A maker of small-batch teaching equipment needs a handheld camera gimbal: a powered stabiliser that keeps an action camera level in roll and tilt while a pupil walks with it. Pan follows the hand. School media rooms, clubs and labs order it from a catalogue and repair it themselves, so any damaged piece must come off with hand tools.

The camera is fixed. Its body is 59 mm wide, 41 mm high and 21 mm thick. Seen from behind, the 22 mm lens barrel is 15 mm left of the middle and 7.5 mm above it, and stands 8 mm proud. The 48 × 35 mm rear screen must be readable while filming. The shutter, on top at least 15 mm right of the middle, and the front mode button at lower right must stay within reach.

One hand holds and switches the gimbal. Switched off, it stands by itself on a level table. The battery comes out without tools and charges on the 7.4 V balance chargers that schools already own.

The maker has a general small-batch shop: milling, turning, sheet metal, several kinds of 3D printing, laser cutting and electronics assembly. Outside suppliers offer mouldings, castings, extrusions, circuit boards and catalogue parts.

| Need | Target or limit |
|---|---|
| Camera mass | 90 g; allow 100 g |
| Levelling range | Roll ±40°, tilt ±90° |
| Speed, each axis | 180°/s |
| Running time | 1.5 h per charge |
| Mean draw | 2.5 W at 7.4 V |
| Mass without camera | 300 g at most |
| Height × width × depth, camera level | 230 × 120 × 100 mm at most |
| Push at the camera's middle | 10 N, any direction, no damage |
| Surroundings | Dry, 0 to 35 °C |
| Volume | 200 a year |

---

## What the motors have to do

A balanced camera needs torque only for inertia, friction, lead drag and leftover imbalance. Roll carries about 190 g. With a radius of gyration of 30 mm, its inertia is 0.19 × 0.03² = 1.7 × 10⁻⁴ kg·m². A torque of 17 mN·m then gives about 100 rad/s², and reaches 180°/s in some 0.03 s. The layout must therefore balance the camera, so that a small motor is enough.

A 10 N push that passes 10 mm from an axis gives 100 mN·m, far beyond such a motor. It drives the joint to a stop, so bearings, links and stops must carry it.

## Which axis comes first

| Choice | Taken | Also weighed | Why it loses |
|---|---|---|---|
| Axis order | Roll at the arm, tilt beside the camera | Tilt first, roll behind the camera | The roll hub, about 32 mm wide, would sit on the 48 mm screen and hide its middle from every side |
| Drive | Direct brushless motor | Geared servo | Gear backlash shows as a step at each reversal |
| Camera support | One side | Fork with a far pivot | It adds mass on the camera's side and closes the end where the camera slides in |
| Battery | Upright in the grip | Flat in the controller box | It lifts 48 g by over 70 mm, and the foot would have to grow with it |

The roll axis is 184.1 mm above the table. The tilt axis crosses it 38.2 mm ahead of the roll motor's bell face. Hub and window frame are 20 mm apart, which leaves an oblique view of the screen.

## Balancing the camera with a motor

The tilt motor is on the left, so the camera sits 17 mm to the right of the roll axis. A 90 g camera gives 90 × 17 = 1,530 g·mm. The 39 g motor, centred 27.6 mm out, returns about 1,075 g·mm. The roll arm supplies most of the rest. I expect about 1 mN·m to remain, to be tested. A 100 g camera adds 0.01 × 9.81 × 17 = 1.7 mN·m.

Both axes use a 2208 gimbal motor, 114 rpm/V and 15 Ω:

- Torque constant: 60/(2π × 114) = 0.084 N·m/A.
- Lasting: 0.2 A, held by the controller, gives 17 mN·m.
- Peak: 7.4 V over 16 Ω, bridge included, is 0.46 A and just over 38 mN·m.
- Speed: 180°/s is 30 rpm, which takes only 0.26 V.

Each motor runs on two 3 × 7 × 3 mm bearings, 13.7 mm apart. A vertical 10 N push acts 44 mm ahead of the front roll bearing, and loads the bearings with 32 and 42 N. The roll stop's reaction, 10 × 17/16 = 11 N, can add to the front one. Static ratings at this size are near 100 N.

## Links that stay stiff and cool

At 0.3 A a motor would make 0.3² × 15 = 1.35 W. I estimate that its seat would warm by 36 K, and so reach about 71 °C in a room at 35 °C. That is too close to PETG's softening point, and too hot for metal that a pupil can touch. The controller therefore holds the lasting current to 0.2 A. The seat then warms by 36 × (0.2/0.3)² = 16 K, to about 51 °C. The arm and roll arm, which carry the stators, are ABS all the same, as the 36 K is only my estimate.

The arm is 32 mm wide and 13.8 mm thick. It cranks forward at 45° into the box. Its head takes 12 mm of the roll motor, and the roll arm's hub covers the remaining bell across a 1 mm seam.

The roll arm turns a corner, so it is loaded in twist. Its yoke and beam are boxes with walls of 1.3 to 2 mm. The beam's box is 13 mm wide and 26.8 mm high. I expect about 1 mm of movement under 10 N.

## Holding the camera without covering it

The cage holds the camera from the lens side. Its upper shelf stops short of the shutter, and its front wall passes beside the mode button. A window frame hooks on from behind and takes two M2 screws. A foam pad, squeezed from 6 to 4 mm, presses the camera back: 11 × 38 mm at 40 kPa is 17 N.

## Grip, pack and box

An 800 mAh two-cell pack stores 7.4 × 0.8 = 5.9 Wh. It stands between foam pads in a 40 × 28 mm grip. A cap closes the foot, and comes free when two tabs are squeezed. The pack leaves the grip to be charged.

With a 100 g camera, the centre of mass lies about 11 mm ahead of the grip's middle and 146 mm above the table. On the grip alone, whose nose ends at 20 mm, the gimbal would tip forward at 3 to 4°. The 10° usual for standing equipment takes 146 × tan 10° = 26 mm all round. The cap's play lets the grip lean by up to 1°, which takes 3 mm more. The cap therefore ends in a round foot plate of 31 mm radius, 2 mm thick and centred 11 mm forward. It adds 5 to 8 g, and the hand pulls the cap out by it.

A rocker switch faces rearward above the hand and cuts the positive lead. The controller lies in a 57 mm square box over the grip. Four M3 × 12 screws from below clamp tray, board and lid together.

## Leads and stops

The roll motor's leads don't cross its joint. Seven wires cross roll, three for the tilt motor and four for the sensor; only those four cross tilt. Each crossing has a slack loop tied at both ends.

The controller senses the camera's attitude, not joint angles, so printed stops must protect the loops. A peg in a groove ends roll at ±45°. A finger on the cage ends tilt at ±100°. At full roll and the worst tilt, the frame's lower corner clears the lid by about 0.7 mm, which a 10 N push can close. The roll stops must therefore move in.

## Printing 200 sets

Nine plastic pieces make 1,800 a year, too few of each to justify mould tools. Powder-printed nylon would need no supports, but it is softer. Filament printing also lets me turn the layers to suit each load.

| Piece | Material | Process | What it asks of the shape |
|---|---|---|---|
| Grip | PETG | Filament print, upright | 45° undersides, short bridges |
| Battery cap | PETG | Filament print, on its foot plate | Leaves bend along the layers |
| Tray, lid | PETG | Filament print, flat | Lid supported from inside |
| Arm | ABS | Filament print, on its rear face | 45° crank, motor pocket upward |
| Roll arm | ABS | Filament print, on its lower flange | Box roofs bridged |
| Arm cover | PETG | Filament print, on edge | Layers follow its bends |
| Cage body | PETG | Filament print, on its front wall | Layers run from side plate into shelves |
| Window frame | PETG | Filament print, on its rear face | Hooks supported |
| Battery, end and camera pads | Foam | Laser cut | Flat, self-adhesive |
| Controller and sensor boards | FR4 | Etched, parts soldered | Lid and M2 screws hold them |

Motors, pack, switch, plugs, screws, ties and brass inserts are bought. The motor screws have a nylon patch, because liquid thread lock can craze the prints.

## Assembly and service

1. Fit inserts, harness, switch and tray to the grip, then plug in the controller.
2. Screw sensor and tilt motor to the cage. Screw the roll motor to the roll arm, then join the cage to it.
3. Screw this head to the arm, lay in the leads, fit the cover, and screw the arm into the lid.
4. Plug in the three leads and screw the lid down from below.
5. Slide in the camera and fit the frame. Insert the pack and cap.

Spare lead under the lid lets it be lifted for repair. The cap comes off first, as its foot plate lies in the screwdriver's way to the two front screws.

## Check against the brief

| Target | Verdict |
|---|---|
| Camera 59 × 41 × 21 mm, 100 g | Fit met: 0.3 mm play at each end and above. Balance to be tested: about 2.7 mN·m expected against 17 |
| Shutter and mode button | Met for the shutter: the frame's hook ends 13.7 mm right of the middle, the shutter starts at 15. The front wall clears the mode button as drawn by about 1 mm; its place has to be measured on the camera |
| Screen readable | Missed from straight behind: arm and hub hide 25 of the window's 47 mm. Nearly the full width shows from about 50° to the right |
| Roll ±40°, tilt ±90° | Met: ±45° and ±100° |
| 180°/s | Met by motor voltage; control to be tested |
| 1.5 h | To be tested: 5.9/2.5 = 2.4 h; about 3.5 h with both motors held at 0.2 A |
| 2.5 W mean | To be tested: with both motors held at 0.2 A, 2 × 0.2² × 16 + 0.4 = 1.7 W |
| 300 g | To be tested: 265 g if the PETG prints average 0.8 g/cm³, but 305 g if their thin walls come out solid, at 1.27. At 2 mm or less that is likely, so the prints must get lighter |
| 230 × 120 × 100 mm | Met: 207 × about 105 × 89 mm |
| 10 N push | Bearings: 42 + 11 = 53 N of about 100. Links and stops have to be worked out, then tested with the roll stops moved in |
| Stands when off | To be tested: (31 − 3)/146 = 0.19, so I expect it to tip at about 11° |
| Held and switched by one hand | To be tried with pupils: the grip is free for 92 mm, and the switch's middle is 16 mm above that. The lowest 17 mm hold the cap's tabs, which the hand must not squeeze by chance |
| Battery without tools, 7.4 V charger | Charger met by the pack's balance lead. Opening by hand to be tested: catch force |
| Dry, 0 to 35 °C | To be tested: motor seat temperature |
| Repair with hand tools | Missed for the grip, switch and harness: the leads are soldered to the switch. Met elsewhere, once the ties are cut; inserts and soldered sockets are changed with their piece |
| 200 a year | Suits printing; not costed |

Some weak spots stay open. The shutter is at least 32 mm off the roll axis, so a press above 38/32 = 1.2 N turns the camera, and the user must steady it. The buyer has yet to be asked whether a second hand may do so; if not, roll needs a stronger motor. The motors have no temperature sensor and their gaps are open to dust. The heat test must include a blocked motor, to show whether a sensor is needed, and the buyer must say whether the gaps need a shield. Changing the camera means undoing two screws.

Besides the tests, four things are still to be done. The model below has none of them yet, and can't be released before all are settled:

1. Join the leads to the switch with push-on terminals instead of solder. Their room between the tray's ledges, which are 10 mm apart, has to be worked out. So has the harness's way out of the grip: the battery socket is 3.8 mm thick, and the channel for the leads only 3.5 mm deep.
2. Ask the buyer whether a screen that is read from the right will do. If not, the roll hub must clear it, which takes a new layout. Ask too about the second hand and the shield.
3. Move the roll stops in to ±42°. That still covers ±40°, and adds about 1 mm between frame and lid. Then work out the stress in links and stops under a 10 N push.
4. Take over 5 g out of the PETG prints, first from the walls of the grip and lid.

design.py (build123d, millimetres) builds the pieces and their assembly, and ends with product, the parts list, where each made piece names the folder of its shop programs. Its other words: bodies: what moves as one, the first standing still; joins: how the copies of a body hold; joints: a tree, each at 0 in the pose drawn; holds_by: the pair that keeps a setting, or hand, or load; flexible: thin and springy; stops: copies that meet at the end of a range; cables: drawn only; order: each copy with the way it comes from, and how far; show: about six seconds of the product at work; prop: only held or worked on; in_place: wound, tied or threaded where it sits; yearly: how many are made in a year; spec: the ratings, loads, sizes and flows of such a product; drives: what moves each axis; tools: tool points with their payload. Part 1 of 2:

FILE: design.py
"""Printed handheld two-axis brushless gimbal for an action camera. The lens looks along +x."""

from math import cos, radians, sin, sqrt, tan

from build123d import *


WALL = 2.0
PUSH = 0.2  # a side, between prints that push together
M3_CLEAR, M3_COARSE, M3_INSERT, M3_SINK = 3.4, 3.6, 4.0, 6.8
M2_CLEAR, M2_INSERT, M2_SINK = 2.4, 3.0, 4.6
INSERT_L = 4.0
PAD_R = 2.0  # corners of the foam pads
TIE_W, TIE_T, TIE_HEAD = 2.5, 1.0, (3.4, 3.6, 4.0)  # nylon cable tie
TIE_BAR, TIE_WAY, TIE_SLOT = 3.4, 1.7, (1.4, 3.2)  # the bar that it binds the leads to, their room, and its slots

# Grip. Its heights, and the cap's, count from the table.
GRIP_L, GRIP_W, GRIP_H, GRIP_R = 40.0, 28.0, 117.6, 3.0
GRIP_Z = 2.6  # its lower end, over the cap's foot plate
NOSE_X = (GRIP_L - GRIP_W) / 2  # centre of the round nose
BORE_Y = GRIP_W / 2 - WALL
HOUSING_H, HOUSING_R, PANEL = 14.4, 2.0, 1.6
SWITCH_Z = 110.9
SWITCH_CUT = (19.2, 12.9)  # panel cut-out of the KCD1-101 rocker switch
TAB_X, TAB_W, TAB_R, TAB_ROOT, TAB_TOP, TAB_SLOT = -1.0, 8.6, 2.5, 7.1, 19.4, 0.8
TAB_T, PIP_XS, PIP_H, PIP_GAP = 1.6, (-3.5, -1.5), 1.6, 0.15  # the tab's thickness, and its pip over the cap's leaf
HINGE_T, HINGE_L, HINGE_H = 1.0, 16.0, 9.6  # the thin wall round the tab's root
TAB_LAND, TAB_STOP_ZS = 0.4, (11.1, 16.6)  # the square part of the tab's edges, and the lugs behind them
SILL_Z, CATCH, BARB_XS, BARB_LAND, BARB_RAMP = 14.6, 0.8, (-16.3, -11.3), 2.0, 3.0  # square catch of the cap's barbs, at the height of the pips
MOUTH, LAND = 0.8, 3.2  # conical seat of the cap, and the height where it starts
LEDGE_L, LEDGE_Y, LEDGE_H = 26.0, 5.0, 5.5
TRAY_SCREWS = [(x, y) for x in (-9.0, 9.0) for y in (-9.0, 9.0)]
PEGS, PEG_D = [(-1.5, -9.0), (-1.5, 9.0)], 3.0  # off centre, so that the tray fits one way

# Battery and cap
CAP_H, CAP_FLOOR, CAP_WALL, CAP_PLAY, CAP_TRAVEL = 20.6, 4.6, 1.2, 0.25, 0.4
SOLE_X, SOLE_R, SOLE_T = 11.0, 31.0, 2.0  # the cap's foot plate; its gap under the grip exceeds the cap's travel
LEAF_ROOT, LEAF_Z, LEAF_GAP, TROUGH_W, TROUGH_SLOT = 7.0, 10.6, 1.8, 14.6, 7.0
LEAF_TRAVEL = 0.7  # under the tab's pip, up to the stop
PACK_L, PACK_W, PACK_H = 30.0, 17.0, 58.0
BAY_L, BULKHEAD_SPAN, BULKHEAD_LIP = 31.4, 18.0, 1.2  # the bay takes a pack of up to 31 x 19 x 60
PAD_GAP = 3.0  # the battery's end pads are squeezed by a quarter
PACK_X, PACK_Z = WALL + (BAY_L - GRIP_L) / 2, CAP_H + PAD_GAP
BULKHEAD_Z = PACK_Z + PACK_H + PAD_GAP
PACK_PAD, PACK_PAD_X = (12.0, 44.0, 5.0), -9.0  # soft open-cell foam
END_PAD, END_PAD_X, END_PAD_Y = (26.0, 5.5, 4.0), -3.0, 6.25  # soft open-cell foam, so that the cap's barbs slide off their sills lightly
PULL_W, PULL_T, PULL_GLUED, PULL_FREE = 6.0, 0.2, 25.0, 16.0
RCY_W, RCY_T, RCY_L, RCY_MATED, RCY_X, RCY_Y = 6.4, 3.8, 16.0, 24.0, -13.0, -2.2  # JST RCY battery connector
XH_L, XH_T, XH_H, XH_PITCH, XH_X, XH_Y = 9.8, 5.7, 7.8, 2.5, 1.0, 4.0  # JST XH balance plug
CHANNEL_X, CHANNEL_W, POWER_TIE_Z = 15.35, 6.5, 98.6  # the way for the power leads past the battery

# Box
BOX, BOX_R, TRAY_H = 57.0, 3.0, 5.0
TRAY_FLOOR, BOSS_H, BOSS_D, LIP_H, LIP_L = 2.4, 4.0, 9.0, 1.5, 32.0
BOARD, BOARD_R, BOARD_T, BOARD_HOLE = 50.0, 2.5, 1.2, 3.2
BOARD_PITCH = 45.0
BOARD_Z = GRIP_H + BOSS_H
LID_Z = BOARD_Z + BOARD_T
EAVE, RIDGE_R = 8.3, 10.0
REAR_SLOPE, SIDE_SLOPE, FRONT_SLOPE = 48.0, 52.0, 16.0
POCKET_D, POCKET_FLOOR = 6.6, 7.4
USB_X, USB_W, USB_H, USB_RISE = 12.0, 12.0, 9.0, 1.3  # room for a Micro-B plug's body of 10.6 x 8.5
BUTTON_X, BUTTON_W, BUTTON_H, LAMP_X, LAMP_W = -10.0, 4.4, 7.4, 2.5, 2.4  # ways for the mode button and the status lamp
POWER_X, LEAD_WAY, LEAD_WAY_T = 10.0, 15.6, 2.4
SOCKET_YS, LANES = (-7.4, -0.4, 7.1), (-3.5, 0.0, 3.5)  # roll, pitch and sensor: sockets, and leads in the duct

# Motor: 2208 gimbal outrunner, 12 slots and 14 poles
MOTOR_D, MOTOR_L, BASE_T, BELL_T, SHAFT_D = 27.6, 23.5, 4.0, 4.0, 3.0
BASE_HOLES = [(r * cos(radians(a)), r * sin(radians(a))) for r, a in ((8, 45), (9.5, 135), (8, 225), (9.5, 315))]
BELL_HOLES = [(6 * cos(radians(a)), 6 * sin(radians(a))) for a in (45, 135, 225, 315)]
STACK_D, STACK_L, STACK_Z, TUBE_D, SLOTS, POLES = 22.0, 8.0, 7.5, 9.0, 12, 14
BEARING_D, BEARING_W, BEARING_Z = 7.0, 3.0, (0.8, 14.5)  # 683ZZ
SEAT_T, SEAT_D, RUN_D, SHAFT_HOLE = 3.0, 28.0, 29.0, 7.0
SAG = 0.3  # relief in the roof of a seat that is printed lying

# Stops
ROLL_STOP, PITCH_STOP = 45, 100
PEG_ANGLE, PEG_R, PEG_H, PEG_PLAY = 16, 17.6, 3.6, 0.5  # the arm's peg, in a groove of the yoke
FINGER_ZS, FINGER_T, FINGER_L, FLANGE_Y = (-5.2, 11.5), 7.5, 12.5, 24.0  # the cage's finger, and the roll arm's flanges that it meets

# Arm
AXIS_Z = 184.1
ARM_X, ARM_W, ARM_T, ARM_EDGE = -31.5, 32.0, 13.8, 1.3
HEAD_RISE, SHOULDER, SHOULDER_R = 1.2, 40, 3.0
KNEE_Z, THROAT_Z, CRANK = 150.1, 152.4, 10.5
FOOT_X, FOOT_Z, FOOT_PAD, FOOT_SCREW_Y = -12.5, 137.2, 4.0, 11.9
HEEL_X, TOE_X = ARM_X + KNEE_Z - FOOT_Z, ARM_X + ARM_T + CRANK
DUCT_W, DUCT_KNEE_Z, DUCT_MOUTH = 9.6, 150.5, 6.0
COVER_W, COVER_TOP, COVER_EAR, COVER_SCREW, SHIELD_GAP = 12.0, -21.0, 7.4, (-9.0, -26.0), 3.2
EAR_X, EAR_L, LOOP_Z = -22.0, 6.0, 158.1  # the ear that the roll loop is tied to
EAR_TIE_Y = (ARM_W + TIE_HEAD[2]) / 2 + PUSH
LEAD_WINDOW = (8.0, 5.2)  # a plug passes each window

# Roll arm
HUB_D, HUB_L, HUB_EDGE, HUB_GAP = 31.6, 14.5, 1.2, 1.0
YOKE_X, YOKE_L, YOKE_END_R = ARM_X + ARM_T + HEAD_RISE + HUB_GAP, 49.0, 18.0
YOKE_RELIEF, RELIEF_YS = 6.5, (28.0, 40.3)  # clears the crank at full roll
ROLL_X = ARM_X + SEAT_T + MOTOR_L  # the roll motor's bell face
PITCH_X = 33.2  # through the centre of mass of cage and camera
BEAM_TOP = 11.0  # above the axes: the beam lies lower than the hub and the pitch motor
BEAM_T, BEAM_EDGE, BEAM_GUSSET, HAUNCH, CORBEL = 13.0, 0.8, 5.0, 5.0, 3.0
CRADLE_T, CRADLE_MOUTH, HEAD_BORE = 4.5, 20.0, 6.2  # the plate behind the pitch motor sinks its screws' heads
SHELL, SKIN = 1.6, 1.3  # outer and inner walls of the two boxes, kept light for the roll balance
ENTRY_Y, WAY_Z, WEB_TIE_XS = 33.5, 5.5, (7.0, 20.8)  # the leads' way along the beam
EXIT_X = sum(WEB_TIE_XS) / 2

# Cage. Its own sizes count from the frame's rear face and the camera's middle.
CAMERA_W, CAMERA_H, CAMERA_T, CAMERA_PLAY = 59.0, 41.0, 21.0, 0.3
CAMERA_Y = -17.0  # off the roll axis, to balance the pitch motor
LENS_Y, LENS_Z, LENS_D, LENS_L, LENS_PLAY = 15.0, 7.5, 22.0, 8.0, 0.8
NEST_W, NEST_H = CAMERA_W + 2 * CAMERA_PLAY, CAMERA_H + 2 * CAMERA_PLAY
FRAME_X, FRAME_T, FRAME_R, FRAME_EDGE = 19.0, 3.8, 2.5, 1.0
WINDOW_W, WINDOW_H, WINDOW_Y, WINDOW_R = 47.0, 34.0, 2.5, 2.0
CHEEK_L, CHEEK_ROOT, CHEEK_TIP = 10.0, 29.0, 17.0
LUG_Y, LUG_Z, LUG_D = 34.3, -20.0, 7.2
BLOCK_YS, BLOCK_Z, BLOCK_L = (32.3, 38.0), -25.5, 8.0
CAMERA_X = FRAME_X + WALL + CAMERA_T / 2
PITCH_Y = CAMERA_Y + NEST_W / 2 + SEAT_T  # the pitch motor's bell face
PITCH_BASE_Y = PITCH_Y + MOTOR_L
WEB_Y = PITCH_BASE_Y + CRADLE_T  # the outer face of the roll arm's beam
CAGE_L, FRONT_END, WING_H = 32.0, -9.0, 5.8  # the front wall
SHELF_ENDS = {1: -4.5, -1: -16.0}  # above, it leaves the shutter free; below, it takes the shutter's press
HOOK_X, HOOK_TIP, HOOK_L, HOOK_RAMP, STRAP_ROOT, STRAP_TIP = 10.0, 16.0, 5.0, 1.5, 9.0, 5.5
TOP_SCREW, TOP_TAB_Y, TOP_BOSS = (12.2, 33.0), 20.0, 6.4  # the frame's second screw
CAMERA_PAD, CAMERA_PAD_Y, CAMERA_PAD_GAP = (11.0, 38.0, 6.0), -3.0, 4.0  # firm closed-cell foam, 17 N as squeezed
GUARD_GAP, FINGER_TIE = 0.5, 8.7
SENSOR_L, SENSOR_W, SENSOR_R, SENSOR_X, SENSOR_Y, SENSOR_Z = 20.0, 15.0, 1.0, 28.0, 18.5, -12.8
SENSOR_HOLES, SENSOR_HOLE = [(-7.3, -5.0), (-7.3, 5.0)], 2.2

PICO_3, PICO_4, PICO_T, PICO_H, PICO_MATED = 5.5, 6.75, 3.2, 4.2, 5.7  # Molex PicoBlade sockets
SH_L, SH_T, SH_H, SH_MATED = 6.0, 2.9, 4.25, 6.3  # JST SH socket
PH_L, PH_T, PH_H, PH_MATED = 5.9, 4.5, 6.0, 8.0  # JST PH socket
PLUG_GRIP = 0.04  # friction lock of the plugs
ROCKER_THROW = 30

UP = (Align.CENTER, Align.CENTER, Align.MIN)
DOWN = (Align.CENTER, Align.CENTER, Align.MAX)


def block(xs, ys, zs, mode=Mode.ADD):
    """A box between two values on each axis."""
    with Locations(tuple(sum(ends) / 2 for ends in (xs, ys, zs))):
        Box(*(abs(b - a) for a, b in (xs, ys, zs)), mode=mode)


def outline(plane, points):
    with BuildSketch(plane) as sketch:
        with BuildLine():
            Polyline(*points, close=True)
        make_face()
    return sketch.sketch


def about(middle, size):
    return middle - size / 2, middle + size / 2


def polar(radius, angle):
    return radius * cos(radians(angle)), radius * sin(radians(angle))


def sector(plane, radii, angles):
    """A piece of a ring."""
    (inner, outer), (start, end) = radii, angles
    with BuildSketch(plane) as sketch:
        with BuildLine():
            for radius in radii:
                CenterArc((0, 0), radius, start, end - start)
            for angle in angles:
                Line(polar(inner, angle), polar(outer, angle))
        make_face()
    return sketch.sketch


def tie_slots(place):
    """Two slots through a wall, either side of a cable tie's bar; the place is that of the tie."""
    with Locations(place):
        with Locations(*[(-WALL / 2, side * (TIE_BAR + TIE_SLOT[0]) / 2) for side in (-1, 1)]):
            Box(WALL, *TIE_SLOT, mode=Mode.SUBTRACT)


def grip_section(inset, z):
    """Flat at the rear and the sides, round at the nose."""
    rear, half = inset - GRIP_L / 2, GRIP_W / 2 - inset
    with BuildSketch(Plane.XY.offset(z)) as section:
        with BuildLine():
            Polyline((NOSE_X, half), (rear, half), (rear, -half), (NOSE_X, -half))
            ThreePointArc((NOSE_X, -half), (NOSE_X + half, 0), (NOSE_X, half))
        make_face()
        fillet(section.vertices().group_by(Axis.X)[0], max(GRIP_R - inset, 0.5))
    return section.sketch


def tab_outline(grow):
    with BuildSketch(Plane.XZ) as tab:
        with Locations((TAB_X, TAB_ROOT)):
            Rectangle(TAB_W + 2 * grow, TAB_TOP - TAB_ROOT + grow, align=(Align.CENTER, Align.MIN))
        fillet(tab.vertices().group_by(Axis.Y)[-1], TAB_R + grow)
    return tab.sketch


def tab_wedges(offset, top):
    """A wedge along each edge of each tab, or offset outside it, running out below at 45 degrees."""
    half, land_y, low = TAB_W / 2 + offset, GRIP_W / 2 - TAB_LAND, TAB_STOP_ZS[0]
    with BuildPart() as wedges:
        for end in (-1, 1):
            x = TAB_X + end * half
            section = [(x, land_y), (x, BORE_Y), (x - end * (land_y - BORE_Y), BORE_Y)]
            extrude(outline(Plane.XY.offset(low), section), top - low, dir=(0, 0, 1))
        mirror(about=Plane.XZ)
        run_out = [(TAB_X - half, low), (TAB_X + half, low), (TAB_X, low + half)]
        extrude(outline(Plane.XZ, run_out), GRIP_W, both=True, mode=Mode.SUBTRACT)
        extrude(tab_outline(offset + PUSH), GRIP_W, both=True, mode=Mode.INTERSECT)
    return wedges.part


def make_grip():
    face, chin, bay_x = -BOX / 2, GRIP_H - HOUSING_H, PACK_X + BAY_L / 2
    bevels, lugs = tab_wedges(0, TAB_TOP), tab_wedges(TAB_SLOT, TAB_STOP_ZS[1])
    with BuildPart() as grip:
        # Switch housing, its underside at 45 degrees
        with BuildSketch(Plane.XY.offset(GRIP_H)):
            with Locations((face, 0)):
                RectangleRounded(16, GRIP_W, HOUSING_R, align=(Align.MIN, Align.CENTER))
        extrude(amount=-HOUSING_H - 16)
        split(bisect_by=Plane((face, 0, chin), z_dir=(1, 0, 1)))
        # Tube, with the cap's seat in its mouth
        extrude(grip_section(0, GRIP_Z), GRIP_H - GRIP_Z)
        extrude(grip_section(WALL, 0), GRIP_H, mode=Mode.SUBTRACT)
        extrude(grip_section(WALL - MOUTH, 0), LAND, mode=Mode.SUBTRACT)
        loft([grip_section(WALL - MOUTH, LAND), grip_section(WALL, LAND + MOUTH)], mode=Mode.SUBTRACT)
        room = [(face + PANEL, GRIP_H), (face + PANEL, chin + 1), (face + PANEL + 12, chin - 11), (face + PANEL + 12, GRIP_H)]
        extrude(outline(Plane.XZ, room), BORE_Y, both=True, mode=Mode.SUBTRACT)
        block((face, face + PANEL), about(0, SWITCH_CUT[0]), (SWITCH_Z - SWITCH_CUT[1] / 2, GRIP_H), Mode.SUBTRACT)
        # A catch tab in each side, rooted below and freed by a slot
        extrude(tab_outline(TAB_SLOT) - tab_outline(0), GRIP_W, both=True, mode=Mode.SUBTRACT)
        tab_y, pip_y, pocket_y = GRIP_W / 2 - TAB_T, BORE_Y - CAP_PLAY + PIP_GAP, BORE_Y + CATCH + PUSH
        extrude(tab_outline(0), tab_y, both=True, mode=Mode.SUBTRACT)
        # Each tab's root and the wall round it are thin, and bend together as its hinge
        hinge_y = GRIP_W / 2 - HINGE_T
        half = [(hinge_y, 0), (hinge_y, HINGE_H), (hinge_y - WALL, HINGE_H + WALL)]
        hinge = outline(Plane.YZ.offset(TAB_X), [*half, *[(-y, z) for y, z in reversed(half)]])
        extrude(hinge, HINGE_L / 2, both=True, mode=Mode.SUBTRACT)
        # Its edges are bevelled inside, and land on two lugs of the wall if it is pushed with the cap out
        add(bevels, mode=Mode.SUBTRACT)
        add(lugs)
        for side in (-1, 1):
            # The tab's pip, which pushes the cap's leaf in
            pip = [(tab_y, TAB_TOP - PUSH), (pip_y, TAB_TOP - PUSH), (pip_y, TAB_TOP - PIP_H), (tab_y, TAB_TOP - PIP_H - BARB_RAMP)]
            extrude(outline(Plane.YZ.offset(PIP_XS[0]), [(side * y, z) for y, z in pip]), PIP_XS[1] - PIP_XS[0], dir=(1, 0, 0))
        # Pockets for the cap's barbs, which catch on their sills
        roof = SILL_Z + BARB_LAND + CAP_TRAVEL + PUSH
        half = [(pocket_y, SILL_Z), (pocket_y, roof), (BORE_Y, roof + BARB_RAMP)]
        pocket = outline(Plane.YZ.offset(sum(BARB_XS) / 2), [*half, *[(-y, z) for y, z in reversed(half)]])
        extrude(pocket, (BARB_XS[1] - BARB_XS[0]) / 2 + 2 * CAP_PLAY, both=True, mode=Mode.SUBTRACT)
        with BuildPart(mode=Mode.PRIVATE) as ribs:
            # Bulkhead over the battery, on haunches at the sides and the nose
            top, span = BULKHEAD_Z + WALL, BULKHEAD_SPAN / 2
            half = [(span, BULKHEAD_Z), (13, BULKHEAD_Z - 13 + span), (13, top)]
            bulkhead = [*half, *[(-y, z) for y, z in reversed(half)]]
            extrude(outline(Plane.YZ.offset(-GRIP_L / 2), bulkhead), GRIP_L / 2 + bay_x, dir=(1, 0, 0))
            lip_x, nose = bay_x - BULKHEAD_LIP, GRIP_L / 2
            haunch = [(lip_x, top), (lip_x, BULKHEAD_Z), (nose, BULKHEAD_Z - nose + lip_x), (nose, top)]
            extrude(outline(Plane.XZ, haunch), GRIP_W / 2, both=True)
            # Closed channel for the power leads, and the post that they are tied to
            guide = [(bay_x + 6, CAP_H), (bay_x, CAP_H + 6), (bay_x, top), (bay_x + 6, top)]
            post_x = CHANNEL_X - TIE_WAY / 2
            for side in (-1, 1):
                extrude(outline(Plane.XZ.offset(side * (CHANNEL_W / 2 + 0.8)), guide), 0.8, both=True)
            block((bay_x, post_x), about(0, CHANNEL_W), (CAP_H + 7, top))
            block((post_x, nose), about(0, CHANNEL_W), (CAP_H, top), Mode.SUBTRACT)
            block((post_x - WALL, post_x), about(0, TIE_BAR), (top, POWER_TIE_Z + 3))
            block((post_x - 3 * WALL, post_x), about(0, CHANNEL_W), (top, POWER_TIE_Z - TIE_HEAD[2] / 2))
            # Ledges for the tray
            for side in (-1, 1):
                ledge = [(13, GRIP_H), (LEDGE_Y, GRIP_H), (LEDGE_Y, GRIP_H - LEDGE_H), (13, GRIP_H - LEDGE_H - 13 + LEDGE_Y)]
                extrude(outline(Plane.YZ, [(side * y, z) for y, z in ledge]), LEDGE_L / 2, both=True)
            extrude(grip_section(WALL / 2, 0), GRIP_H, mode=Mode.INTERSECT)
        add(ribs.part)
        with Locations(Plane.XY.offset(GRIP_H)):
            with Locations(*TRAY_SCREWS):
                Hole(M3_INSERT / 2, INSERT_L + 1)
            with Locations(*PEGS):
                Cylinder(PEG_D / 2, 2, align=UP)
        chamfer(grip.edges().group_by(Axis.Z)[-1], 0.4)
    return grip.part


def make_battery_cap():
    inset = WALL + CAP_PLAY
    face_y, barb_y = GRIP_W / 2 - inset, BORE_Y + CATCH
    leaf_y, rear = face_y - CAP_WALL, -GRIP_L / 2
    rib_y, land = leaf_y - LEAF_GAP, LAND + CAP_PLAY - CAP_TRAVEL
    with BuildPart() as cap:
        # Plug with a conical rim, which stops on the grip's seat just past the catch
        extrude(grip_section(inset, 0), CAP_H - 0.8)
        loft([grip_section(inset, CAP_H - 0.8), grip_section(inset + 0.3, CAP_H)])
        extrude(grip_section(inset - MOUTH, 0), land)
        loft([grip_section(inset - MOUTH, land), grip_section(inset, land + MOUTH)])
        # Round foot plate, centred under the gimbal's centre of mass; the cap is pulled out by it
        with Locations((SOLE_X, 0, 0)):
            Cylinder(SOLE_R, SOLE_T, align=UP)
        # Trough for the connectors, under two flat ledges that carry the battery
        with BuildPart(mode=Mode.PRIVATE) as room:
            half = [(TROUGH_W / 2, CAP_FLOOR), (TROUGH_W / 2, CAP_H - 1.2 - (TROUGH_W - TROUGH_SLOT) / 2),
                    (TROUGH_SLOT / 2, CAP_H - 1.2), (TROUGH_SLOT / 2, CAP_H)]
            extrude(outline(Plane.YZ, [*half, *[(-y, z) for y, z in reversed(half)]]), GRIP_L / 2, both=True)
            with BuildSketch():
                with Locations((NOSE_X, 0)):
                    Circle(leaf_y)
                    Rectangle(GRIP_L, 2 * leaf_y, align=(Align.MAX, Align.CENTER))
            extrude(amount=CAP_H, mode=Mode.INTERSECT)
        add(room.part, mode=Mode.SUBTRACT)
        for side in (-1, 1):
            # A leaf that bends along its layers. The grip's tab pushes it near its root, and so frees the barb
            block((rear, LEAF_ROOT), (side * rib_y, side * leaf_y), (LEAF_Z, CAP_H), Mode.SUBTRACT)
            block((rear, LEAF_ROOT), (side * rib_y, side * GRIP_W), (TAB_ROOT, LEAF_Z), Mode.SUBTRACT)
            block((rear, BARB_XS[0]), (side * rib_y, side * GRIP_W), (LEAF_Z, CAP_H), Mode.SUBTRACT)
            # A stop behind it takes the finger's force once the barb is free
            block(PIP_XS, (side * rib_y, side * (leaf_y - LEAF_TRAVEL)), (TAB_ROOT, CAP_H))
            # Its barb: square below, where it catches, and ramped above
            barb = [(face_y, SILL_Z), (barb_y, SILL_Z), (barb_y, SILL_Z + BARB_LAND), (face_y, SILL_Z + BARB_LAND + BARB_RAMP)]
            extrude(outline(Plane.YZ.offset(BARB_XS[0]), [(side * y, z) for y, z in barb]), BARB_XS[1] - BARB_XS[0], dir=(1, 0, 0))
    return cap.part


def make_tray():
    lip, well = BOX - 2 * WALL - 2 * PUSH, BOARD + 0.6
    with BuildPart() as tray:
        with BuildSketch():
            RectangleRounded(BOX, BOX, BOX_R)
        extrude(amount=TRAY_H)
        chamfer(tray.edges().group_by(Axis.Z)[0], 0.3)
        # Lips that locate the lid
        with BuildSketch(Plane.XY.offset(TRAY_H)):
            Rectangle(lip, LIP_L)
            Rectangle(LIP_L, lip)
        extrude(amount=LIP_H)
        # Well for the controller, with four bosses
        with BuildSketch(Plane.XY.offset(TRAY_FLOOR)):
            RectangleRounded(well, well, 1)
        extrude(amount=TRAY_H, mode=Mode.SUBTRACT)
        with GridLocations(BOARD_PITCH, BOARD_PITCH, 2, 2):
            Cylinder(BOSS_D / 2 - 0.5, BOSS_H, align=UP)
            Hole(M3_CLEAR / 2)
        # Fastening to the grip, and openings for the power plug, the USB plug, the button and the lamp
        with Locations(Plane.XY.offset(TRAY_FLOOR)):
            with Locations(*TRAY_SCREWS):
                CounterSinkHole(M3_COARSE / 2, M3_SINK / 2, counter_sink_angle=90)
            with Locations(*PEGS):
                Hole(M3_COARSE / 2)
        block(about(POWER_X, PH_L + 3), about(0, PH_T + 3), (0, TRAY_FLOOR), Mode.SUBTRACT)
        usb_floor = BOSS_H + BOARD_T + USB_RISE - USB_H / 2
        block(about(USB_X, USB_W), (BOARD / 2, BOX / 2), (usb_floor, TRAY_H + LIP_H), Mode.SUBTRACT)
        for x, width in ((BUTTON_X, BUTTON_W), (LAMP_X, LAMP_W)):
            block(about(x, width), (BOARD / 2, BOX / 2), (TRAY_H, TRAY_H + LIP_H), Mode.SUBTRACT)
    return tray.part


def roof_body(inset):
    """The lid's outer shape, or the room inside it: a hipped roof with its ridge near the rear."""
    half = BOX / 2 - inset
    rear, side, front = (tan(radians(a)) for a in (REAR_SLOPE, SIDE_SLOPE, FRONT_SLOPE))
    rear_z, side_z, front_z = (EAVE + inset * (t - sqrt(1 + t * t)) for t in (rear, side, front))
    run = (front_z - rear_z + 2 * half * front) / (rear + front)
    with BuildPart() as body:
        with BuildSketch(Plane.XZ) as profile:
            with BuildLine():
                Polyline((-half, 0), (half, 0), (half, front_z), (run - half, rear_z + run * rear), (-half, rear_z), close=True)
            make_face()
            fillet(profile.vertices().sort_by(Axis.Y)[-1], RIDGE_R - inset)
        extrude(amount=half, both=True)
        gable = [(-half, 0), (half, 0), (half, side_z), (0, side_z + half * side), (-half, side_z)]
        extrude(outline(Plane.YZ, gable), half, both=True, mode=Mode.INTERSECT)
        with BuildSketch():
            RectangleRounded(2 * half, 2 * half, BOX_R - inset)
        extrude(amount=30, mode=Mode.INTERSECT)
    return body.part


def make_lid():
    floor = FOOT_Z - LID_Z
    outer, room, skin = roof_body(0), roof_body(WALL), roof_body(WALL / 2)
    with BuildPart() as lid:
        add(outer)
        add(room, mode=Mode.SUBTRACT)
        # Posts that clamp the controller, and the pad under the arm
        with BuildPart(mode=Mode.PRIVATE) as inside:
            with GridLocations(BOARD_PITCH, BOARD_PITCH, 2, 2):
                Cylinder(BOSS_D / 2, 30, align=UP)
            block((-BOX / 2, TOE_X + PUSH + WALL), about(0, ARM_W + 2 * PUSH + 2 * WALL), (floor - FOOT_PAD, 30))
            add(skin, mode=Mode.INTERSECT)
        add(inside.part)
        # Pockets for the inserts; the screws come from under the tray
        with Locations(Plane.XY.offset(30)):
            with GridLocations(BOARD_PITCH, BOARD_PITCH, 2, 2):
                CounterBoreHole(M3_CLEAR / 2, POCKET_D / 2, 30 - POCKET_FLOOR)
                Hole(M3_INSERT / 2, 30 - POCKET_FLOOR + INSERT_L + 1)
        # Socket for the arm's foot, with the way for the leads and their spare length
        socket = [(HEEL_X - PUSH, floor), (TOE_X + PUSH, floor), (TOE_X + PUSH, floor + 8), (HEEL_X - PUSH - 8, floor + 8)]
        extrude(outline(Plane.XZ, socket), ARM_W / 2 + PUSH, both=True, mode=Mode.SUBTRACT)
        block(about(FOOT_X, DUCT_MOUTH), about(0, LEAD_WAY), (0, floor), Mode.SUBTRACT)
        block((FOOT_X, 0), about(0, LEAD_WAY), (0, floor - LEAD_WAY_T), Mode.SUBTRACT)
        with Locations((FOOT_X, -FOOT_SCREW_Y, floor), (FOOT_X, FOOT_SCREW_Y, floor)):
            Hole(M3_CLEAR / 2, FOOT_PAD)
        # Openings for the USB plug, the mode button and the lamp
        for x, width, height in ((USB_X, USB_W, USB_RISE + USB_H / 2), (BUTTON_X, BUTTON_W, BUTTON_H), (LAMP_X, LAMP_W, LAMP_W)):
            block(about(x, width), (BOARD / 2, BOX / 2), (0, height), Mode.SUBTRACT)
    return lid.part


def cover_outline(play):
    """The cover from the side: down the upright and the crank, with a shield that keeps the leads off the bell."""
    top, throat, foot, toe = COVER_TOP + play, THROAT_Z - AXIS_Z, FOOT_Z - AXIS_Z + PUSH - play, TOE_X - ARM_X
    inner, under = ARM_T - WALL, throat - WALL * tan(radians(22.5)) - play
    return outline(Plane.XZ, [(ARM_T, top), (ARM_T, throat), (toe, throat - CRANK), (toe, foot), (toe - WALL - play, foot),
                              (toe - WALL - play, under - CRANK + play), (inner, under), (inner, top - WALL - 2 * play),
                              (SEAT_T + SHIELD_GAP - play, top - WALL - 2 * play), (SEAT_T + SHIELD_GAP - play, top)])


def cover_body(play):
    """The cover, or with play its rebate in the arm."""
    y, z = COVER_SCREW
    with BuildPart() as body:
        extrude(cover_outline(play), COVER_W / 2 + play, both=True)
        with BuildSketch(Plane.YZ.offset(ARM_T)):
            with Locations((y / 2, z)):
                SlotCenterToCenter(-y, COVER_EAR + 2 * play)
        extrude(amount=-WALL)
    return body.part


def make_arm_cover():
    """Origin: that of the arm."""
    with BuildPart() as cover:
        add(cover_body(0))
        with Locations(Plane.YZ.offset(ARM_T)):
            with Locations(COVER_SCREW):
                CounterSinkHole(M2_CLEAR / 2, M2_SINK / 2, WALL, counter_sink_angle=90)
    return cover.part


def make_arm():
    """Origin: the roll axis, on the rear face."""
    knee, throat, foot, bend = (z - AXIS_Z for z in (KNEE_Z, THROAT_Z, FOOT_Z, DUCT_KNEE_Z))
    heel, toe, middle, ear = (x - ARM_X for x in (HEEL_X, TOE_X, FOOT_X, EAR_X))
    rebate, edge = cover_body(PUSH), ARM_W / 2
    with BuildPart() as arm:
        # Upright with its shoulders, round head and rounded rear edges
        flank = [polar(edge, SHOULDER), (edge, edge * tan(radians(SHOULDER / 2))), (edge, foot)]
        with BuildSketch(Plane.YZ) as upright:
            with BuildLine():
                Polyline(*flank, *[(-y, z) for y, z in reversed(flank)])
                CenterArc((0, 0), edge, SHOULDER, 180 - 2 * SHOULDER)
            make_face()
            fillet(upright.vertices().group_by(Axis.Y)[1], SHOULDER_R)
        extrude(amount=toe)
        chamfer(arm.faces().sort_by(Axis.X)[0].edges().group_by(Axis.Z)[1:], ARM_EDGE)
        fillet(arm.edges().filter_by_position(Axis.X, ARM_EDGE - 0.01, ARM_EDGE + 0.01), 2 * ARM_EDGE)
        # Crank
        side = [(0, ARM_W), (0, knee), (heel, foot), (toe, foot), (toe, throat - CRANK), (ARM_T, throat), (ARM_T, ARM_W)]
        extrude(outline(Plane.XZ, side), ARM_W, both=True, mode=Mode.INTERSECT)
        # The head stands proud of the upright, up to the seam at the hub
        with BuildSketch(Plane.YZ.offset(ARM_T)):
            Circle(edge)
        extrude(amount=HEAD_RISE)
        # Peg on the head's far side, which stops the roll arm both ways
        tip, root = ARM_T + HEAD_RISE + PEG_H, SEAT_D / 2
        peg = [(ARM_T - PEG_R + root, root), (ARM_T, PEG_R), (tip - PEG_PLAY, PEG_R), (tip, PEG_R - PEG_PLAY), (tip, root)]
        revolve(outline(Plane.XY.rotated((-PEG_ANGLE / 2, 0, 0)), peg), Axis.X, PEG_ANGLE)
        # Pocket: it centres the motor's base and clears its bell
        base_seat(Plane.YZ.offset(SEAT_T))
        chamfer(arm.faces().sort_by(Axis.X)[0].inner_wires().sort_by(SortBy.LENGTH)[-1].edges(), 0.5)
        # Duct down to the foot: the leads are laid in from the front, under the cover
        low = middle - DUCT_MOUTH / 2
        duct = [(SEAT_T, 0), (SEAT_T, bend), (low, bend + SEAT_T - low), (low, foot), (toe, foot), (toe, 0)]
        extrude(outline(Plane.XZ, duct), DUCT_W / 2, both=True, mode=Mode.SUBTRACT)
        add(rebate, mode=Mode.SUBTRACT)
        with Locations(Plane.YZ.offset(ARM_T - WALL)):
            with Locations(COVER_SCREW):
                Hole(M2_INSERT / 2, INSERT_L + 1)
        # Groove and ear for the roll loop
        loop = LOOP_Z - AXIS_Z
        under, over = about(loop, TIE_BAR + 1)
        groove = [(0, over), (edge, over), (edge, under), (DUCT_W / 2 + 3, under), (DUCT_W / 2, under - 2), (0, under - 2)]
        extrude(outline(Plane.YZ.offset(ear), groove), ARM_T - ear, dir=(1, 0, 0), mode=Mode.SUBTRACT)
        bracket = [(ear, edge - 1), (ear, edge + EAR_L), (ear - 3, edge + EAR_L), (ear - 3 - EAR_L, edge - 1)]
        extrude(outline(Plane.XY.offset(loop), bracket), TIE_BAR / 2, both=True)
        block((ear - WALL - TIE_SLOT[0], ear - WALL), about(EAR_TIE_Y, TIE_SLOT[1]), about(loop, TIE_BAR), Mode.SUBTRACT)
        # Seats of the foot's inserts
        with Locations((middle, -FOOT_SCREW_Y, foot), (middle, FOOT_SCREW_Y, foot)):
            Hole(M3_INSERT / 2, INSERT_L + 1)
    return arm.part


def yoke_outline(inset, x):
    """The roll arm seen from behind: the hub's circle drawn out to a rounded end."""
    half, radius = HUB_D / 2 - inset, YOKE_END_R - inset
    shoulder = YOKE_L - YOKE_END_R + sqrt(radius**2 - half**2)
    with BuildSketch(Plane.YZ.offset(x)) as yoke:
        with BuildLine():
            ThreePointArc((0, half), (-half, 0), (0, -half))
            Line((0, -half), (shoulder, -half))
            ThreePointArc((shoulder, -half), (YOKE_L - inset, 0), (shoulder, half))
            Line((shoulder, half), (0, half))
        make_face()
        fillet(yoke.vertices().group_by(Axis.X)[-1], 8 - inset)
    return yoke.sketch


def base_seat(plane):
    """The pocket and holes for a motor's base; the plane lies on its mounting face and looks into the motor."""
    with Locations(plane):
        Cylinder(SEAT_D / 2, HUB_L, align=UP, mode=Mode.SUBTRACT)
        with Locations((0, 0, 2)):
            Cylinder(RUN_D / 2, MOTOR_L, align=UP, mode=Mode.SUBTRACT)
        Hole(SHAFT_HOLE / 2, SEAT_T)
        with Locations(*BASE_HOLES):
            Hole(M3_CLEAR / 2, SEAT_T)


def bell_seat(plane):
    """Four countersunk holes and the pilot for the shaft's end; the plane lies on the bell's face and looks away from it."""
    with Locations(plane):
        Hole(SHAFT_D / 2 + PUSH, 1.2)
    with Locations(plane.offset(SEAT_T)):
        with Locations(*BELL_HOLES):
            CounterSinkHole(M3_CLEAR / 2, M3_SINK / 2, SEAT_T, counter_sink_angle=90)


def make_roll_arm():
    """Origin: the roll axis, on the bell's face."""
    rear, reach, half, rim = YOKE_X - ROLL_X, PITCH_X - ROLL_X, HUB_D / 2, WEB_Y - BEAM_T
    front, web, groove_r, groove_l = rear + HUB_L, WEB_Y - WALL, PEG_R + PEG_PLAY, PEG_H - HUB_GAP + PEG_PLAY
    base = Plane((reach, PITCH_BASE_Y, 0), x_dir=(0, 0, -1), z_dir=(0, -1, 0))
    with BuildPart() as arm:
        # Yoke; its hub covers the roll motor's bell
        extrude(yoke_outline(0, rear), HUB_L)
        chamfer(arm.faces().sort_by(Axis.X)[-1].edges(), HUB_EDGE)
        chamfer(arm.faces().sort_by(Axis.X)[0].edges(), 0.5)
        relief = [(rear, -half), (rear + YOKE_RELIEF, -half), (rear, YOKE_RELIEF - half)]
        extrude(outline(Plane.XZ.offset(-RELIEF_YS[0]), relief), RELIEF_YS[1] - RELIEF_YS[0], dir=(0, 1, 0), mode=Mode.SUBTRACT)
        # Low beam; the ends of its flanges stop the cage's finger
        with BuildPart(mode=Mode.PRIVATE) as beam:
            extrude(yoke_outline(0, 0), reach)
            plan = [(0, FLANGE_Y - BEAM_GUSSET - front), (front + BEAM_GUSSET, FLANGE_Y), (reach, FLANGE_Y), (reach, WEB_Y), (0, WEB_Y)]
            extrude(outline(Plane.XY.offset(BEAM_TOP), plan), HUB_D, dir=(0, 0, -1), mode=Mode.INTERSECT)
            chamfer(beam.edges().group_by(Axis.Y)[-1].sort_by(Axis.Z)[-1], BEAM_EDGE)
            lower, upper = ([Vector(radius, z).rotate(Axis.Z, side * PITCH_STOP) + (reach, 0) for radius in (half / 2, 2 * half)]
                            for side, z in zip((-1, 1), FINGER_ZS))
            swept = [*[(p.X, p.Y) for p in upper], (reach, HUB_D), (reach, -HUB_D), *[(p.X, p.Y) for p in reversed(lower)]]
            extrude(outline(Plane.XZ, swept), rim, dir=(0, 1, 0), mode=Mode.SUBTRACT)
        add(beam.part)
        # Yoke and beam are boxes, stiff in twist; their roofs are short bridges that need no support
        with BuildPart(mode=Mode.PRIVATE) as room:
            extrude(yoke_outline(SHELL, rear + SHELL), reach - rear - SHELL)
            block((rear, front), (-half, groove_r + SKIN), (-half, half), Mode.SUBTRACT)
            end = [(YOKE_L, -half), (YOKE_L, half), (web - HAUNCH, half), (web, half - HAUNCH), (web, -half)]
            extrude(outline(Plane.YZ, end), reach, both=True, mode=Mode.SUBTRACT)
            block((front - SKIN, front), (0, WEB_Y), (-half, half), Mode.SUBTRACT)
            block((front, reach), (0, WEB_Y), (BEAM_TOP - SHELL, half), Mode.SUBTRACT)
            block((front, reach), (rim, rim + SKIN), (-half, half), Mode.SUBTRACT)
            block((reach - half / sqrt(2), reach), (rim, WEB_Y), (-half, half), Mode.SUBTRACT)
            floor = [(rear, -half), (rear + YOKE_RELIEF + 3, -half), (rear, YOKE_RELIEF + 3 - half)]
            extrude(outline(Plane.XZ.offset(SHELL - RELIEF_YS[0]), floor), YOKE_L, dir=(0, 1, 0), mode=Mode.SUBTRACT)
        add(room.part, mode=Mode.SUBTRACT)
        # Cradle for the pitch motor's base, open above
        with BuildPart(mode=Mode.PRIVATE) as cradle:
            with BuildSketch(base.offset(-CRADLE_T)):
                Circle(half)
            extrude(amount=BEAM_T)
            chamfer(cradle.faces().sort_by(Axis.Y)[-1].edges(), HUB_EDGE)
            split(bisect_by=Plane.XY.offset(BEAM_TOP), keep=Keep.BOTTOM)
            split(bisect_by=Plane((0, WEB_Y, BEAM_TOP - BEAM_EDGE), z_dir=(0, 1, 1)), keep=Keep.BOTTOM)
        add(cradle.part)
        block(about(reach, CRADLE_MOUTH), (rim, PITCH_BASE_Y), (0, BEAM_TOP), Mode.SUBTRACT)
        # For the leads: two windows through the yoke, the beam's open side, a slot to the motor, a window in the web and tie slots
        way = about(WAY_Z, LEAD_WINDOW[1])
        block((rear, rear + SHELL), about(ENTRY_Y, LEAD_WINDOW[0]), way, Mode.SUBTRACT)
        block((front - SKIN, front), (rim + SKIN, web), way, Mode.SUBTRACT)
        (left, right), eave = WEB_TIE_XS, way[1] - CORBEL
        side = [(left, 0), (right, 0), (right, eave), (right - CORBEL, way[1]), (left + CORBEL, way[1]), (left, eave)]
        extrude(outline(Plane.XZ.offset(-rim), side), SKIN, dir=(0, 1, 0), mode=Mode.SUBTRACT)
        block((left, reach), (rim, PITCH_BASE_Y), about(0, TIE_BAR), Mode.SUBTRACT)
        block(about(EXIT_X, LEAD_WINDOW[0]), (web, WEB_Y), way, Mode.SUBTRACT)
        for x in WEB_TIE_XS:
            tie_slots(Plane((x, WEB_Y, WAY_Z), x_dir=(0, 1, 0), z_dir=(1, 0, 0)))
        # Groove whose ends meet the arm's peg
        groove = sector(Plane.YZ.offset(rear), (SEAT_D / 2 - 1, groove_r), about(0, 2 * ROLL_STOP + PEG_ANGLE))
        extrude(groove, groove_l, dir=(1, 0, 0), mode=Mode.SUBTRACT)
        # Motor seats
        with BuildSketch(Plane.YZ):
            with Locations((0, SAG / 2)):
                SlotCenterToCenter(SAG, SEAT_D, rotation=90)
        extrude(amount=-HUB_L, mode=Mode.SUBTRACT)
        bell_seat(Plane.YZ)
        with Locations(Plane.YZ.offset(front)):
            with Locations(*BELL_HOLES):
                Hole(M3_SINK / 2, front - SEAT_T)
        base_seat(base)
        with Locations(base.offset(-SEAT_T)):
            Hole(SHAFT_HOLE / 2, CRADLE_T)
            with Locations(*BASE_HOLES):
                Cylinder(HEAD_BORE / 2, CRADLE_T, align=DOWN, mode=Mode.SUBTRACT)
    return arm.part


def make_cage_body():
    """Origin: that of the window frame."""
    inner, top, face, wall = NEST_W / 2, NEST_H / 2 + WALL, WALL + CAMERA_T, CAGE_L - WALL
    outer, axis = inner + SEAT_T, PITCH_X - FRAME_X
    with BuildPart() as cage:
        # Side plate, and the front wall with its wing under the mode button
        block((WALL, CAGE_L), (inner, outer), (-top, top))
        front = [(outer, -top), (outer, top), (FRONT_END, top), (FRONT_END, 2 * WING_H - top), (SHELF_ENDS[-1], WING_H - top), (SHELF_ENDS[-1], -top)]
        extrude(outline(Plane.YZ.offset(wall), front), WALL, dir=(1, 0, 0))
        # Shelves above and below the camera, notched for the frame's hooks
        for side, end in SHELF_ENDS.items():
            layer = (side * NEST_H / 2, side * top)
            block((FRAME_T + PUSH, CAGE_L), (end, outer), layer)
            block((HOOK_X, HOOK_TIP + 2 * PUSH), (end, end + HOOK_L + PUSH), layer, Mode.SUBTRACT)
        fillet(cage.edges().filter_by(Axis.X).group_by(Axis.Y)[-1].sort_by(Axis.Z)[-1], FRAME_R)
        chamfer(cage.faces().sort_by(Axis.X)[-1].edges(), 0.5)
        # Two rails that the camera stands on, level with the sensor
        for y in (SHELF_ENDS[-1] + HOOK_L + WALL, inner - 2 * WALL):
            block((FRAME_T + PUSH, wall), about(y, WALL), (-NEST_H / 2, -CAMERA_H / 2))
        # Bar behind the pad, which presses on the camera's middle
        block((face + CAMERA_PAD_GAP, wall), (FRONT_END, 2 * CAMERA_PAD_Y - FRONT_END), about(0, NEST_H))
        # Sensor's pocket: its seat, two guards that keep the camera off it, and the plug's window
        left, over = SENSOR_Y - SENSOR_L / 2 - 0.5, SENSOR_Z + SENSOR_W / 2 + 0.5
        block((SENSOR_X, wall), (left, inner), (-NEST_H / 2, over))
        block((face + GUARD_GAP, wall), (left - WALL, left), (-NEST_H / 2, over))
        block((face + GUARD_GAP, wall), (inner - WALL, inner), (over, NEST_H / 2))
        block((SENSOR_X - LEAD_WINDOW[1], SENSOR_X), (inner, outer), about(SENSOR_Z, LEAD_WINDOW[0]), Mode.SUBTRACT)
        with Locations(Plane((SENSOR_X, SENSOR_Y, SENSOR_Z), x_dir=(0, 1, 0), z_dir=(-1, 0, 0))):
            with Locations(*SENSOR_HOLES):
                Hole(M2_INSERT / 2, CAGE_L - SENSOR_X)
        # Opening for the lens
        with Locations(Plane.YZ.offset(CAGE_L)):
            with Locations((LENS_Y, LENS_Z)):
                Hole(LENS_D / 2 + LENS_PLAY, CAGE_L - face)
        # Finger: it stops the pitch axis both ways, and the sensor's lead is tied to it
        block((CAGE_L - FINGER_T, CAGE_L), (inner + WALL, outer + FINGER_L), FINGER_ZS)
        with Locations(Plane((axis, outer, 0), z_dir=(0, 1, 0))):
            Cylinder(RUN_D / 2, FINGER_L, align=UP, mode=Mode.SUBTRACT)
        block((axis, wall), about(outer + FINGER_TIE, TIE_SLOT[1]), about(0, TIE_BAR + 2 * TIE_SLOT[0]), Mode.SUBTRACT)
        tie_slots(Plane((CAGE_L, outer + FINGER_TIE, 0), x_dir=(1, 0, 0), z_dir=(0, 1, 0)))
        # Block for the frame's corner screw
        (near, far), crown = BLOCK_YS, LUG_Z + LUG_D / 2
        full = [(near, BLOCK_Z), (far, BLOCK_Z), (far, crown), (near, crown)]
        thin = [(near, -top), (outer, -top), (outer, crown), (near, crown)]
        extrude(outline(Plane.YZ.offset(WALL), full), BLOCK_L, dir=(1, 0, 0))
        loft([outline(Plane.YZ.offset(WALL + BLOCK_L), full), outline(Plane.YZ.offset(WALL + BLOCK_L + far - near), thin)])
        with Locations(Plane((WALL, LUG_Y, LUG_Z), z_dir=(-1, 0, 0))):
            Hole(M2_INSERT / 2, INSERT_L + 1.2)
        # Boss for its top screw, and room for its tab to slide in
        (rear, ahead), far = about(TOP_SCREW[0], TOP_BOSS), TOP_SCREW[1] + TOP_BOSS / 2
        boss = [(rear, outer), (rear, far), (ahead, far), (ahead + far - outer, outer)]
        extrude(outline(Plane.XY.offset(NEST_H / 2), boss), TOP_BOSS, dir=(0, 0, -1))
        block((0, HOOK_TIP + 2 * PUSH), (TOP_TAB_Y - HOOK_L - 1, far), (NEST_H / 2, top), Mode.SUBTRACT)
        with Locations((*TOP_SCREW, NEST_H / 2)):
            Hole(M2_INSERT / 2, INSERT_L + 1.2)
        bell_seat(Plane((axis, outer, 0), x_dir=(1, 0, 0), z_dir=(0, -1, 0)))
    return cage.part


def make_window_frame():
    """Origin: behind the camera's middle, on the rear face."""
    edge, top = NEST_W / 2, NEST_H / 2 + WALL
    with BuildPart() as frame:
        with BuildSketch(Plane.YZ):
            RectangleRounded(NEST_W + 2 * WALL, 2 * top, FRAME_R)
        extrude(amount=FRAME_T)
        chamfer(frame.faces().sort_by(Axis.X)[0].edges(), FRAME_EDGE)
        # Nest for the camera, open toward the motor so that the frame slides over it
        with BuildSketch(Plane.YZ.offset(WALL)):
            with Locations((WALL, 0)):
                RectangleRounded(NEST_W + 2 * WALL, NEST_H, 1)
        extrude(amount=FRAME_T, mode=Mode.SUBTRACT)
        block((WALL, FRAME_T), (edge - PUSH, edge + WALL), (-top, top), Mode.SUBTRACT)
        # Window for its screen
        with BuildSketch(Plane.YZ):
            with Locations((WINDOW_Y, 0)):
                RectangleRounded(WINDOW_W, WINDOW_H, WINDOW_R)
        extrude(amount=WALL, mode=Mode.SUBTRACT)
        chamfer(frame.faces().sort_by(Axis.X)[0].inner_wires().sort_by(SortBy.LENGTH)[-1].edges(), 0.5)
        # Corner lug
        with BuildSketch(Plane.YZ):
            with Locations((LUG_Y, LUG_Z)):
                Circle(LUG_D / 2)
                Rectangle(LUG_Y - edge, 2 * (top + LUG_Z), align=(Align.MAX, Align.CENTER))
        extrude(amount=WALL)
        with Locations(Plane((0, LUG_Y, LUG_Z), z_dir=(-1, 0, 0))):
            CounterSinkHole(M2_CLEAR / 2, M2_SINK / 2, WALL, counter_sink_angle=90)
        # Cheek at the camera's free end
        cheek = [(FRAME_T, -CHEEK_ROOT / 2), (FRAME_T + CHEEK_L, -CHEEK_TIP / 2), (FRAME_T + CHEEK_L, CHEEK_TIP / 2), (FRAME_T, CHEEK_ROOT / 2)]
        extrude(outline(Plane.XZ.offset(edge), cheek), WALL, dir=(0, -1, 0))
        # Ramped hooks above and below the camera; the pad keeps them tight on the shelves
        for side, end in SHELF_ENDS.items():
            stem, tip = end - PUSH, end + HOOK_L
            strap = [(FRAME_T, stem - STRAP_ROOT), (FRAME_T, stem), (HOOK_X, stem), (HOOK_X, tip - HOOK_RAMP),
                     (HOOK_X + HOOK_RAMP, tip), (HOOK_TIP, tip), (HOOK_TIP, stem - STRAP_TIP)]
            extrude(outline(Plane.XY.offset(side * NEST_H / 2), strap), WALL, dir=(0, 0, side))
        # Tab for the top screw
        root, far = edge - PUSH, TOP_SCREW[1] + HOOK_TIP - TOP_SCREW[0]
        tab = [(FRAME_T, TOP_TAB_Y), (FRAME_T, root), (FRAME_T + far - root, far), (HOOK_TIP, far), (HOOK_TIP, root - 3)]
        extrude(outline(Plane.XY.offset(NEST_H / 2), tab), WALL, dir=(0, 0, 1))
        with Locations((*TOP_SCREW, top)):
            CounterSinkHole(M2_CLEAR / 2, M2_SINK / 2, WALL, counter_sink_angle=90)
    return frame.part


def make_controller_board():
    with BuildPart() as board:
        with BuildSketch():
            RectangleRounded(BOARD, BOARD, BOARD_R)
            with GridLocations(BOARD_PITCH, BOARD_PITCH, 2, 2):
                Circle(BOARD_HOLE / 2, mode=Mode.SUBTRACT)
        extrude(amount=BOARD_T)
    return board.part


def make_sensor_board():
    with BuildPart() as board:
        with BuildSketch():
            RectangleRounded(SENSOR_L, SENSOR_W, SENSOR_R)
            with Locations(*SENSOR_HOLES):
                Circle(SENSOR_HOLE / 2, mode=Mode.SUBTRACT)
        extrude(amount=BOARD_T)
    return board.part


def foam_pad(length, width, thickness):
    with BuildPart() as pad:
        with BuildSketch():
            RectangleRounded(length, width, PAD_R)
        extrude(amount=thickness)
    return pad.part


def make_battery_pad():
    return foam_pad(*PACK_PAD)


def make_camera_pad():
    return foam_pad(*CAMERA_PAD)


def make_end_pad():
    return foam_pad(*END_PAD)


def make_cable_tie():
    """Drawn tight and trimmed. The leads run along z; the origin lies between them and the bar."""
    with BuildPart() as tie:
        with BuildSketch():
            with Locations(((TIE_WAY - WALL) / 2, 0)):
                RectangleRounded(WALL + TIE_WAY + 2 * TIE_T, TIE_BAR + 2 * TIE_T, 1.5 * TIE_T)
                Rectangle(WALL + TIE_WAY, TIE_BAR, mode=Mode.SUBTRACT)
        extrude(amount=TIE_W / 2, both=True)
        block((0, TIE_HEAD[0]), (TIE_BAR / 2, TIE_BAR / 2 + TIE_HEAD[1]), about(0, TIE_HEAD[2]))
    return tie.part

# The motor: its axis is z, its mounting face z = 0, and its leads leave toward -y.
def make_motor_base():
    top = BEARING_Z[1] + BEARING_W
    with BuildPart() as base:
        Cylinder(MOTOR_D / 2, BASE_T, align=UP)
        chamfer(base.edges().group_by(Axis.Z)[0], 0.4)
        Cylinder(TUBE_D / 2 + 0.7, STACK_Z, align=UP)
        Cylinder(TUBE_D / 2, top, align=UP)
        Hole(BEARING_D / 2 - 0.6)
        Cylinder(BEARING_D / 2, BEARING_Z[0] + BEARING_W, align=UP, mode=Mode.SUBTRACT)
        with Locations((0, 0, top)):
            Hole(BEARING_D / 2, BEARING_W)
        with Locations(*BASE_HOLES):
            Hole(1.5, BASE_T)
    return base.part


def make_motor_stator():
    with BuildPart() as stack:
        with BuildSketch(Plane.XY.offset(STACK_Z)):
            Circle(STACK_D / 2)
            Circle(STACK_D / 2 - 0.9, mode=Mode.SUBTRACT)
            with PolarLocations(STACK_D / 2, SLOTS, 180 / SLOTS):
                Rectangle(3, 1.2, mode=Mode.SUBTRACT)
            with PolarLocations(8, SLOTS):
                Rectangle(5, 1.5)
            Circle(6)
            Circle(TUBE_D / 2, mode=Mode.SUBTRACT)
        extrude(amount=STACK_L)
    return stack.part


def make_motor_winding():
    with BuildPart() as winding:
        with BuildSketch(Plane((6.4, 0, STACK_Z + STACK_L / 2), x_dir=(0, 1, 0), z_dir=(1, 0, 0))):
            RectangleRounded(3.2, STACK_L + 3, 1.2)
            Rectangle(1.5, STACK_L, mode=Mode.SUBTRACT)
        coil = extrude(amount=3.4, mode=Mode.PRIVATE)
        with PolarLocations(0, SLOTS):
            add(coil)
        # The wires that link the coils
        with BuildSketch(Plane.XY.offset(STACK_Z - 2)):
            Circle(7.4)
            Circle(6.6, mode=Mode.SUBTRACT)
        extrude(amount=0.8)
    return winding.part


def make_motor_bell():
    inner, under = MOTOR_D / 2 - 1, MOTOR_L - BELL_T
    with BuildPart() as bell:
        section = [(SHAFT_D / 2, MOTOR_L), (MOTOR_D / 2 - 0.6, MOTOR_L), (MOTOR_D / 2, MOTOR_L - 0.6), (MOTOR_D / 2, BASE_T + 0.6),
                   (inner, BASE_T + 0.6), (inner, under), (2.15, under), (2.15, BEARING_Z[1] + BEARING_W), (SHAFT_D / 2, BEARING_Z[1] + BEARING_W)]
        revolve(outline(Plane.XZ, section), Axis.Z)
        with Locations(Plane.XY.offset(MOTOR_L)):
            with Locations(*BELL_HOLES):
                Hole(1.5, BELL_T)
    return bell.part


def make_motor_magnets():
    outer = MOTOR_D / 2 - 1
    with BuildPart() as magnets:
        with BuildSketch(Plane.XY.offset(STACK_Z)):
            Circle(outer)
            Circle(STACK_D / 2 + 0.3, mode=Mode.SUBTRACT)
            with PolarLocations(outer - 1.3, POLES):
                Rectangle(2, 1.2, mode=Mode.SUBTRACT)
        extrude(amount=STACK_L)
    return magnets.part


def ring(bore, outside, width):
    with BuildPart() as part:
        Cylinder(outside / 2, width, align=UP)
        Hole(bore / 2)
    return part.part


def make_motor_shaft():
    with BuildPart() as shaft:
        with Locations((0, 0, -1.8)):
            Cylinder(SHAFT_D / 2, MOTOR_L + 2.8, align=UP)
        chamfer(shaft.edges().filter_by(GeomType.CIRCLE), 0.2)
        with BuildSketch():
            Circle(SHAFT_D)
            Circle(1.15, mode=Mode.SUBTRACT)
        extrude(amount=0.6, mode=Mode.SUBTRACT)
    return shaft.part


def make_motor_clip():  # DIN 6799 2.3
    with BuildPart() as clip:
        with BuildSketch():
            Circle(3)
            Circle(1.15, mode=Mode.SUBTRACT)
            Rectangle(4, 1.9, align=(Align.MIN, Align.CENTER), mode=Mode.SUBTRACT)
        extrude(amount=0.6)
    return clip.part


def make_cross_screw(d, length, head_d, head_h, crown):
    """A screw with a cross recess; crown is the radius that rounds its head."""
    tip, recess = 0.12 * d, 0.5 * d
    with BuildPart() as screw:
        with BuildSketch(Plane.XZ) as section:
            with BuildLine():
                Polyline((0, head_h), (0, -length), (d / 2 - tip, -length), (d / 2, tip - length), (d / 2, 0), (head_d / 2, 0), (head_d / 2, head_h), close=True)
            make_face()
            fillet(section.vertices().group_by(Axis.X)[-1].sort_by(Axis.Y)[-1], crown)
        revolve(axis=Axis.Z)
        cross = [(-recess, head_h), (-tip, head_h - 0.45 * d), (tip, head_h - 0.45 * d), (recess, head_h)]
        for plane in (Plane.XZ, Plane.YZ):
            extrude(outline(plane, cross), tip, both=True, mode=Mode.SUBTRACT)
    return screw.part


def make_flat_screw(d, length):
    """ISO 10642, with its hexagon socket."""
    head = 1.12 * d
    with BuildPart() as screw:
        section = [(0, 0), (head, 0), (d / 2, d / 2 - head), (d / 2, 0.1 * d - length), (0.4 * d, -length), (0, -length)]
        revolve(outline(Plane.XZ, section), Axis.Z)
        with BuildSketch():
            RegularPolygon(d / 3, 6, major_radius=False)
        extrude(amount=-0.4 * d, mode=Mode.SUBTRACT)
    return screw.part


def make_button_screw(length):
    """ISO 7380 M3, with its hexagon socket."""
    with BuildPart() as screw:
        with BuildSketch(Plane.XZ):
            with BuildLine():
                Polyline((1.2, 1.65), (0, 1.65), (0, -length), (1.15, -length), (1.5, 0.35 - length), (1.5, 0), (2.85, 0), (2.85, 0.25))
                RadiusArc((2.85, 0.25), (1.2, 1.65), -3)
            make_face()
        revolve(axis=Axis.Z)
        with BuildSketch(Plane.XY.offset(1.65)):
            RegularPolygon(1, 6, major_radius=False)
        extrude(amount=-1.1, mode=Mode.SUBTRACT)
    return screw.part


def make_insert(d):
    with BuildPart() as insert:
        Cylinder(d / 2 + 0.5, INSERT_L, align=DOWN)
        Hole(d / 2)
    return insert.part


def make_switch_body():
    """Origin: on the panel's face."""
    with BuildPart() as body:
        with BuildSketch():
            RectangleRounded(21, 15, 0.6)
        extrude(amount=2)
        Box(19, 12.7, 11, align=DOWN)
        # Sprung barbs and solder tags
        for side in (-1, 1):
            barb = [(9.5, -PANEL), (10.1, -PANEL), (10.1, -PANEL - 0.5), (9.5, -7)]
            extrude(outline(Plane.XZ, [(side * x, z) for x, z in barb]), 3, both=True)
            block(about(side * 3.5, 0.8), about(0, 4.8), (-17.1, -11))
        block(about(0, 16.4), about(0, 10.2), (polar(8, -20)[1], 2), Mode.SUBTRACT)
        Cylinder(1.05, 12, rotation=(90, 0, 0), mode=Mode.SUBTRACT)
    return body.part


def make_switch_rocker():
    middle = 90 - ROCKER_THROW / 2
    with BuildPart() as rocker:
        with BuildSketch(Plane.XZ):
            with BuildLine():
                RadiusArc(polar(8, middle - 95), polar(8, middle - 57), -8)
                Polyline(polar(8, middle - 57), polar(3.3, middle), polar(8, middle + 57))
                RadiusArc(polar(8, middle + 57), polar(8, middle + 95), -8)
                Polyline(polar(8, middle + 95), polar(2, middle + 180), polar(8, middle - 95))
            make_face()
        extrude(amount=4.9, both=True)
        Cylinder(1, 11.8, rotation=(90, 0, 0))
    return rocker.part


def make_battery():
    with BuildPart() as pack:
        with BuildSketch():
            RectangleRounded(PACK_L, PACK_W, 2.5)
        extrude(amount=PACK_H)
    return pack.part


def make_pull_tab():
    """Origin: the pack's lower front edge. Its free end is folded under the pack."""
    with BuildPart() as tab:
        block((0, PULL_T), about(0, PULL_W), (-PULL_T, PULL_GLUED))
        block((-PULL_FREE, 0), about(0, PULL_W), (-PULL_T, 0))
    return tab.part
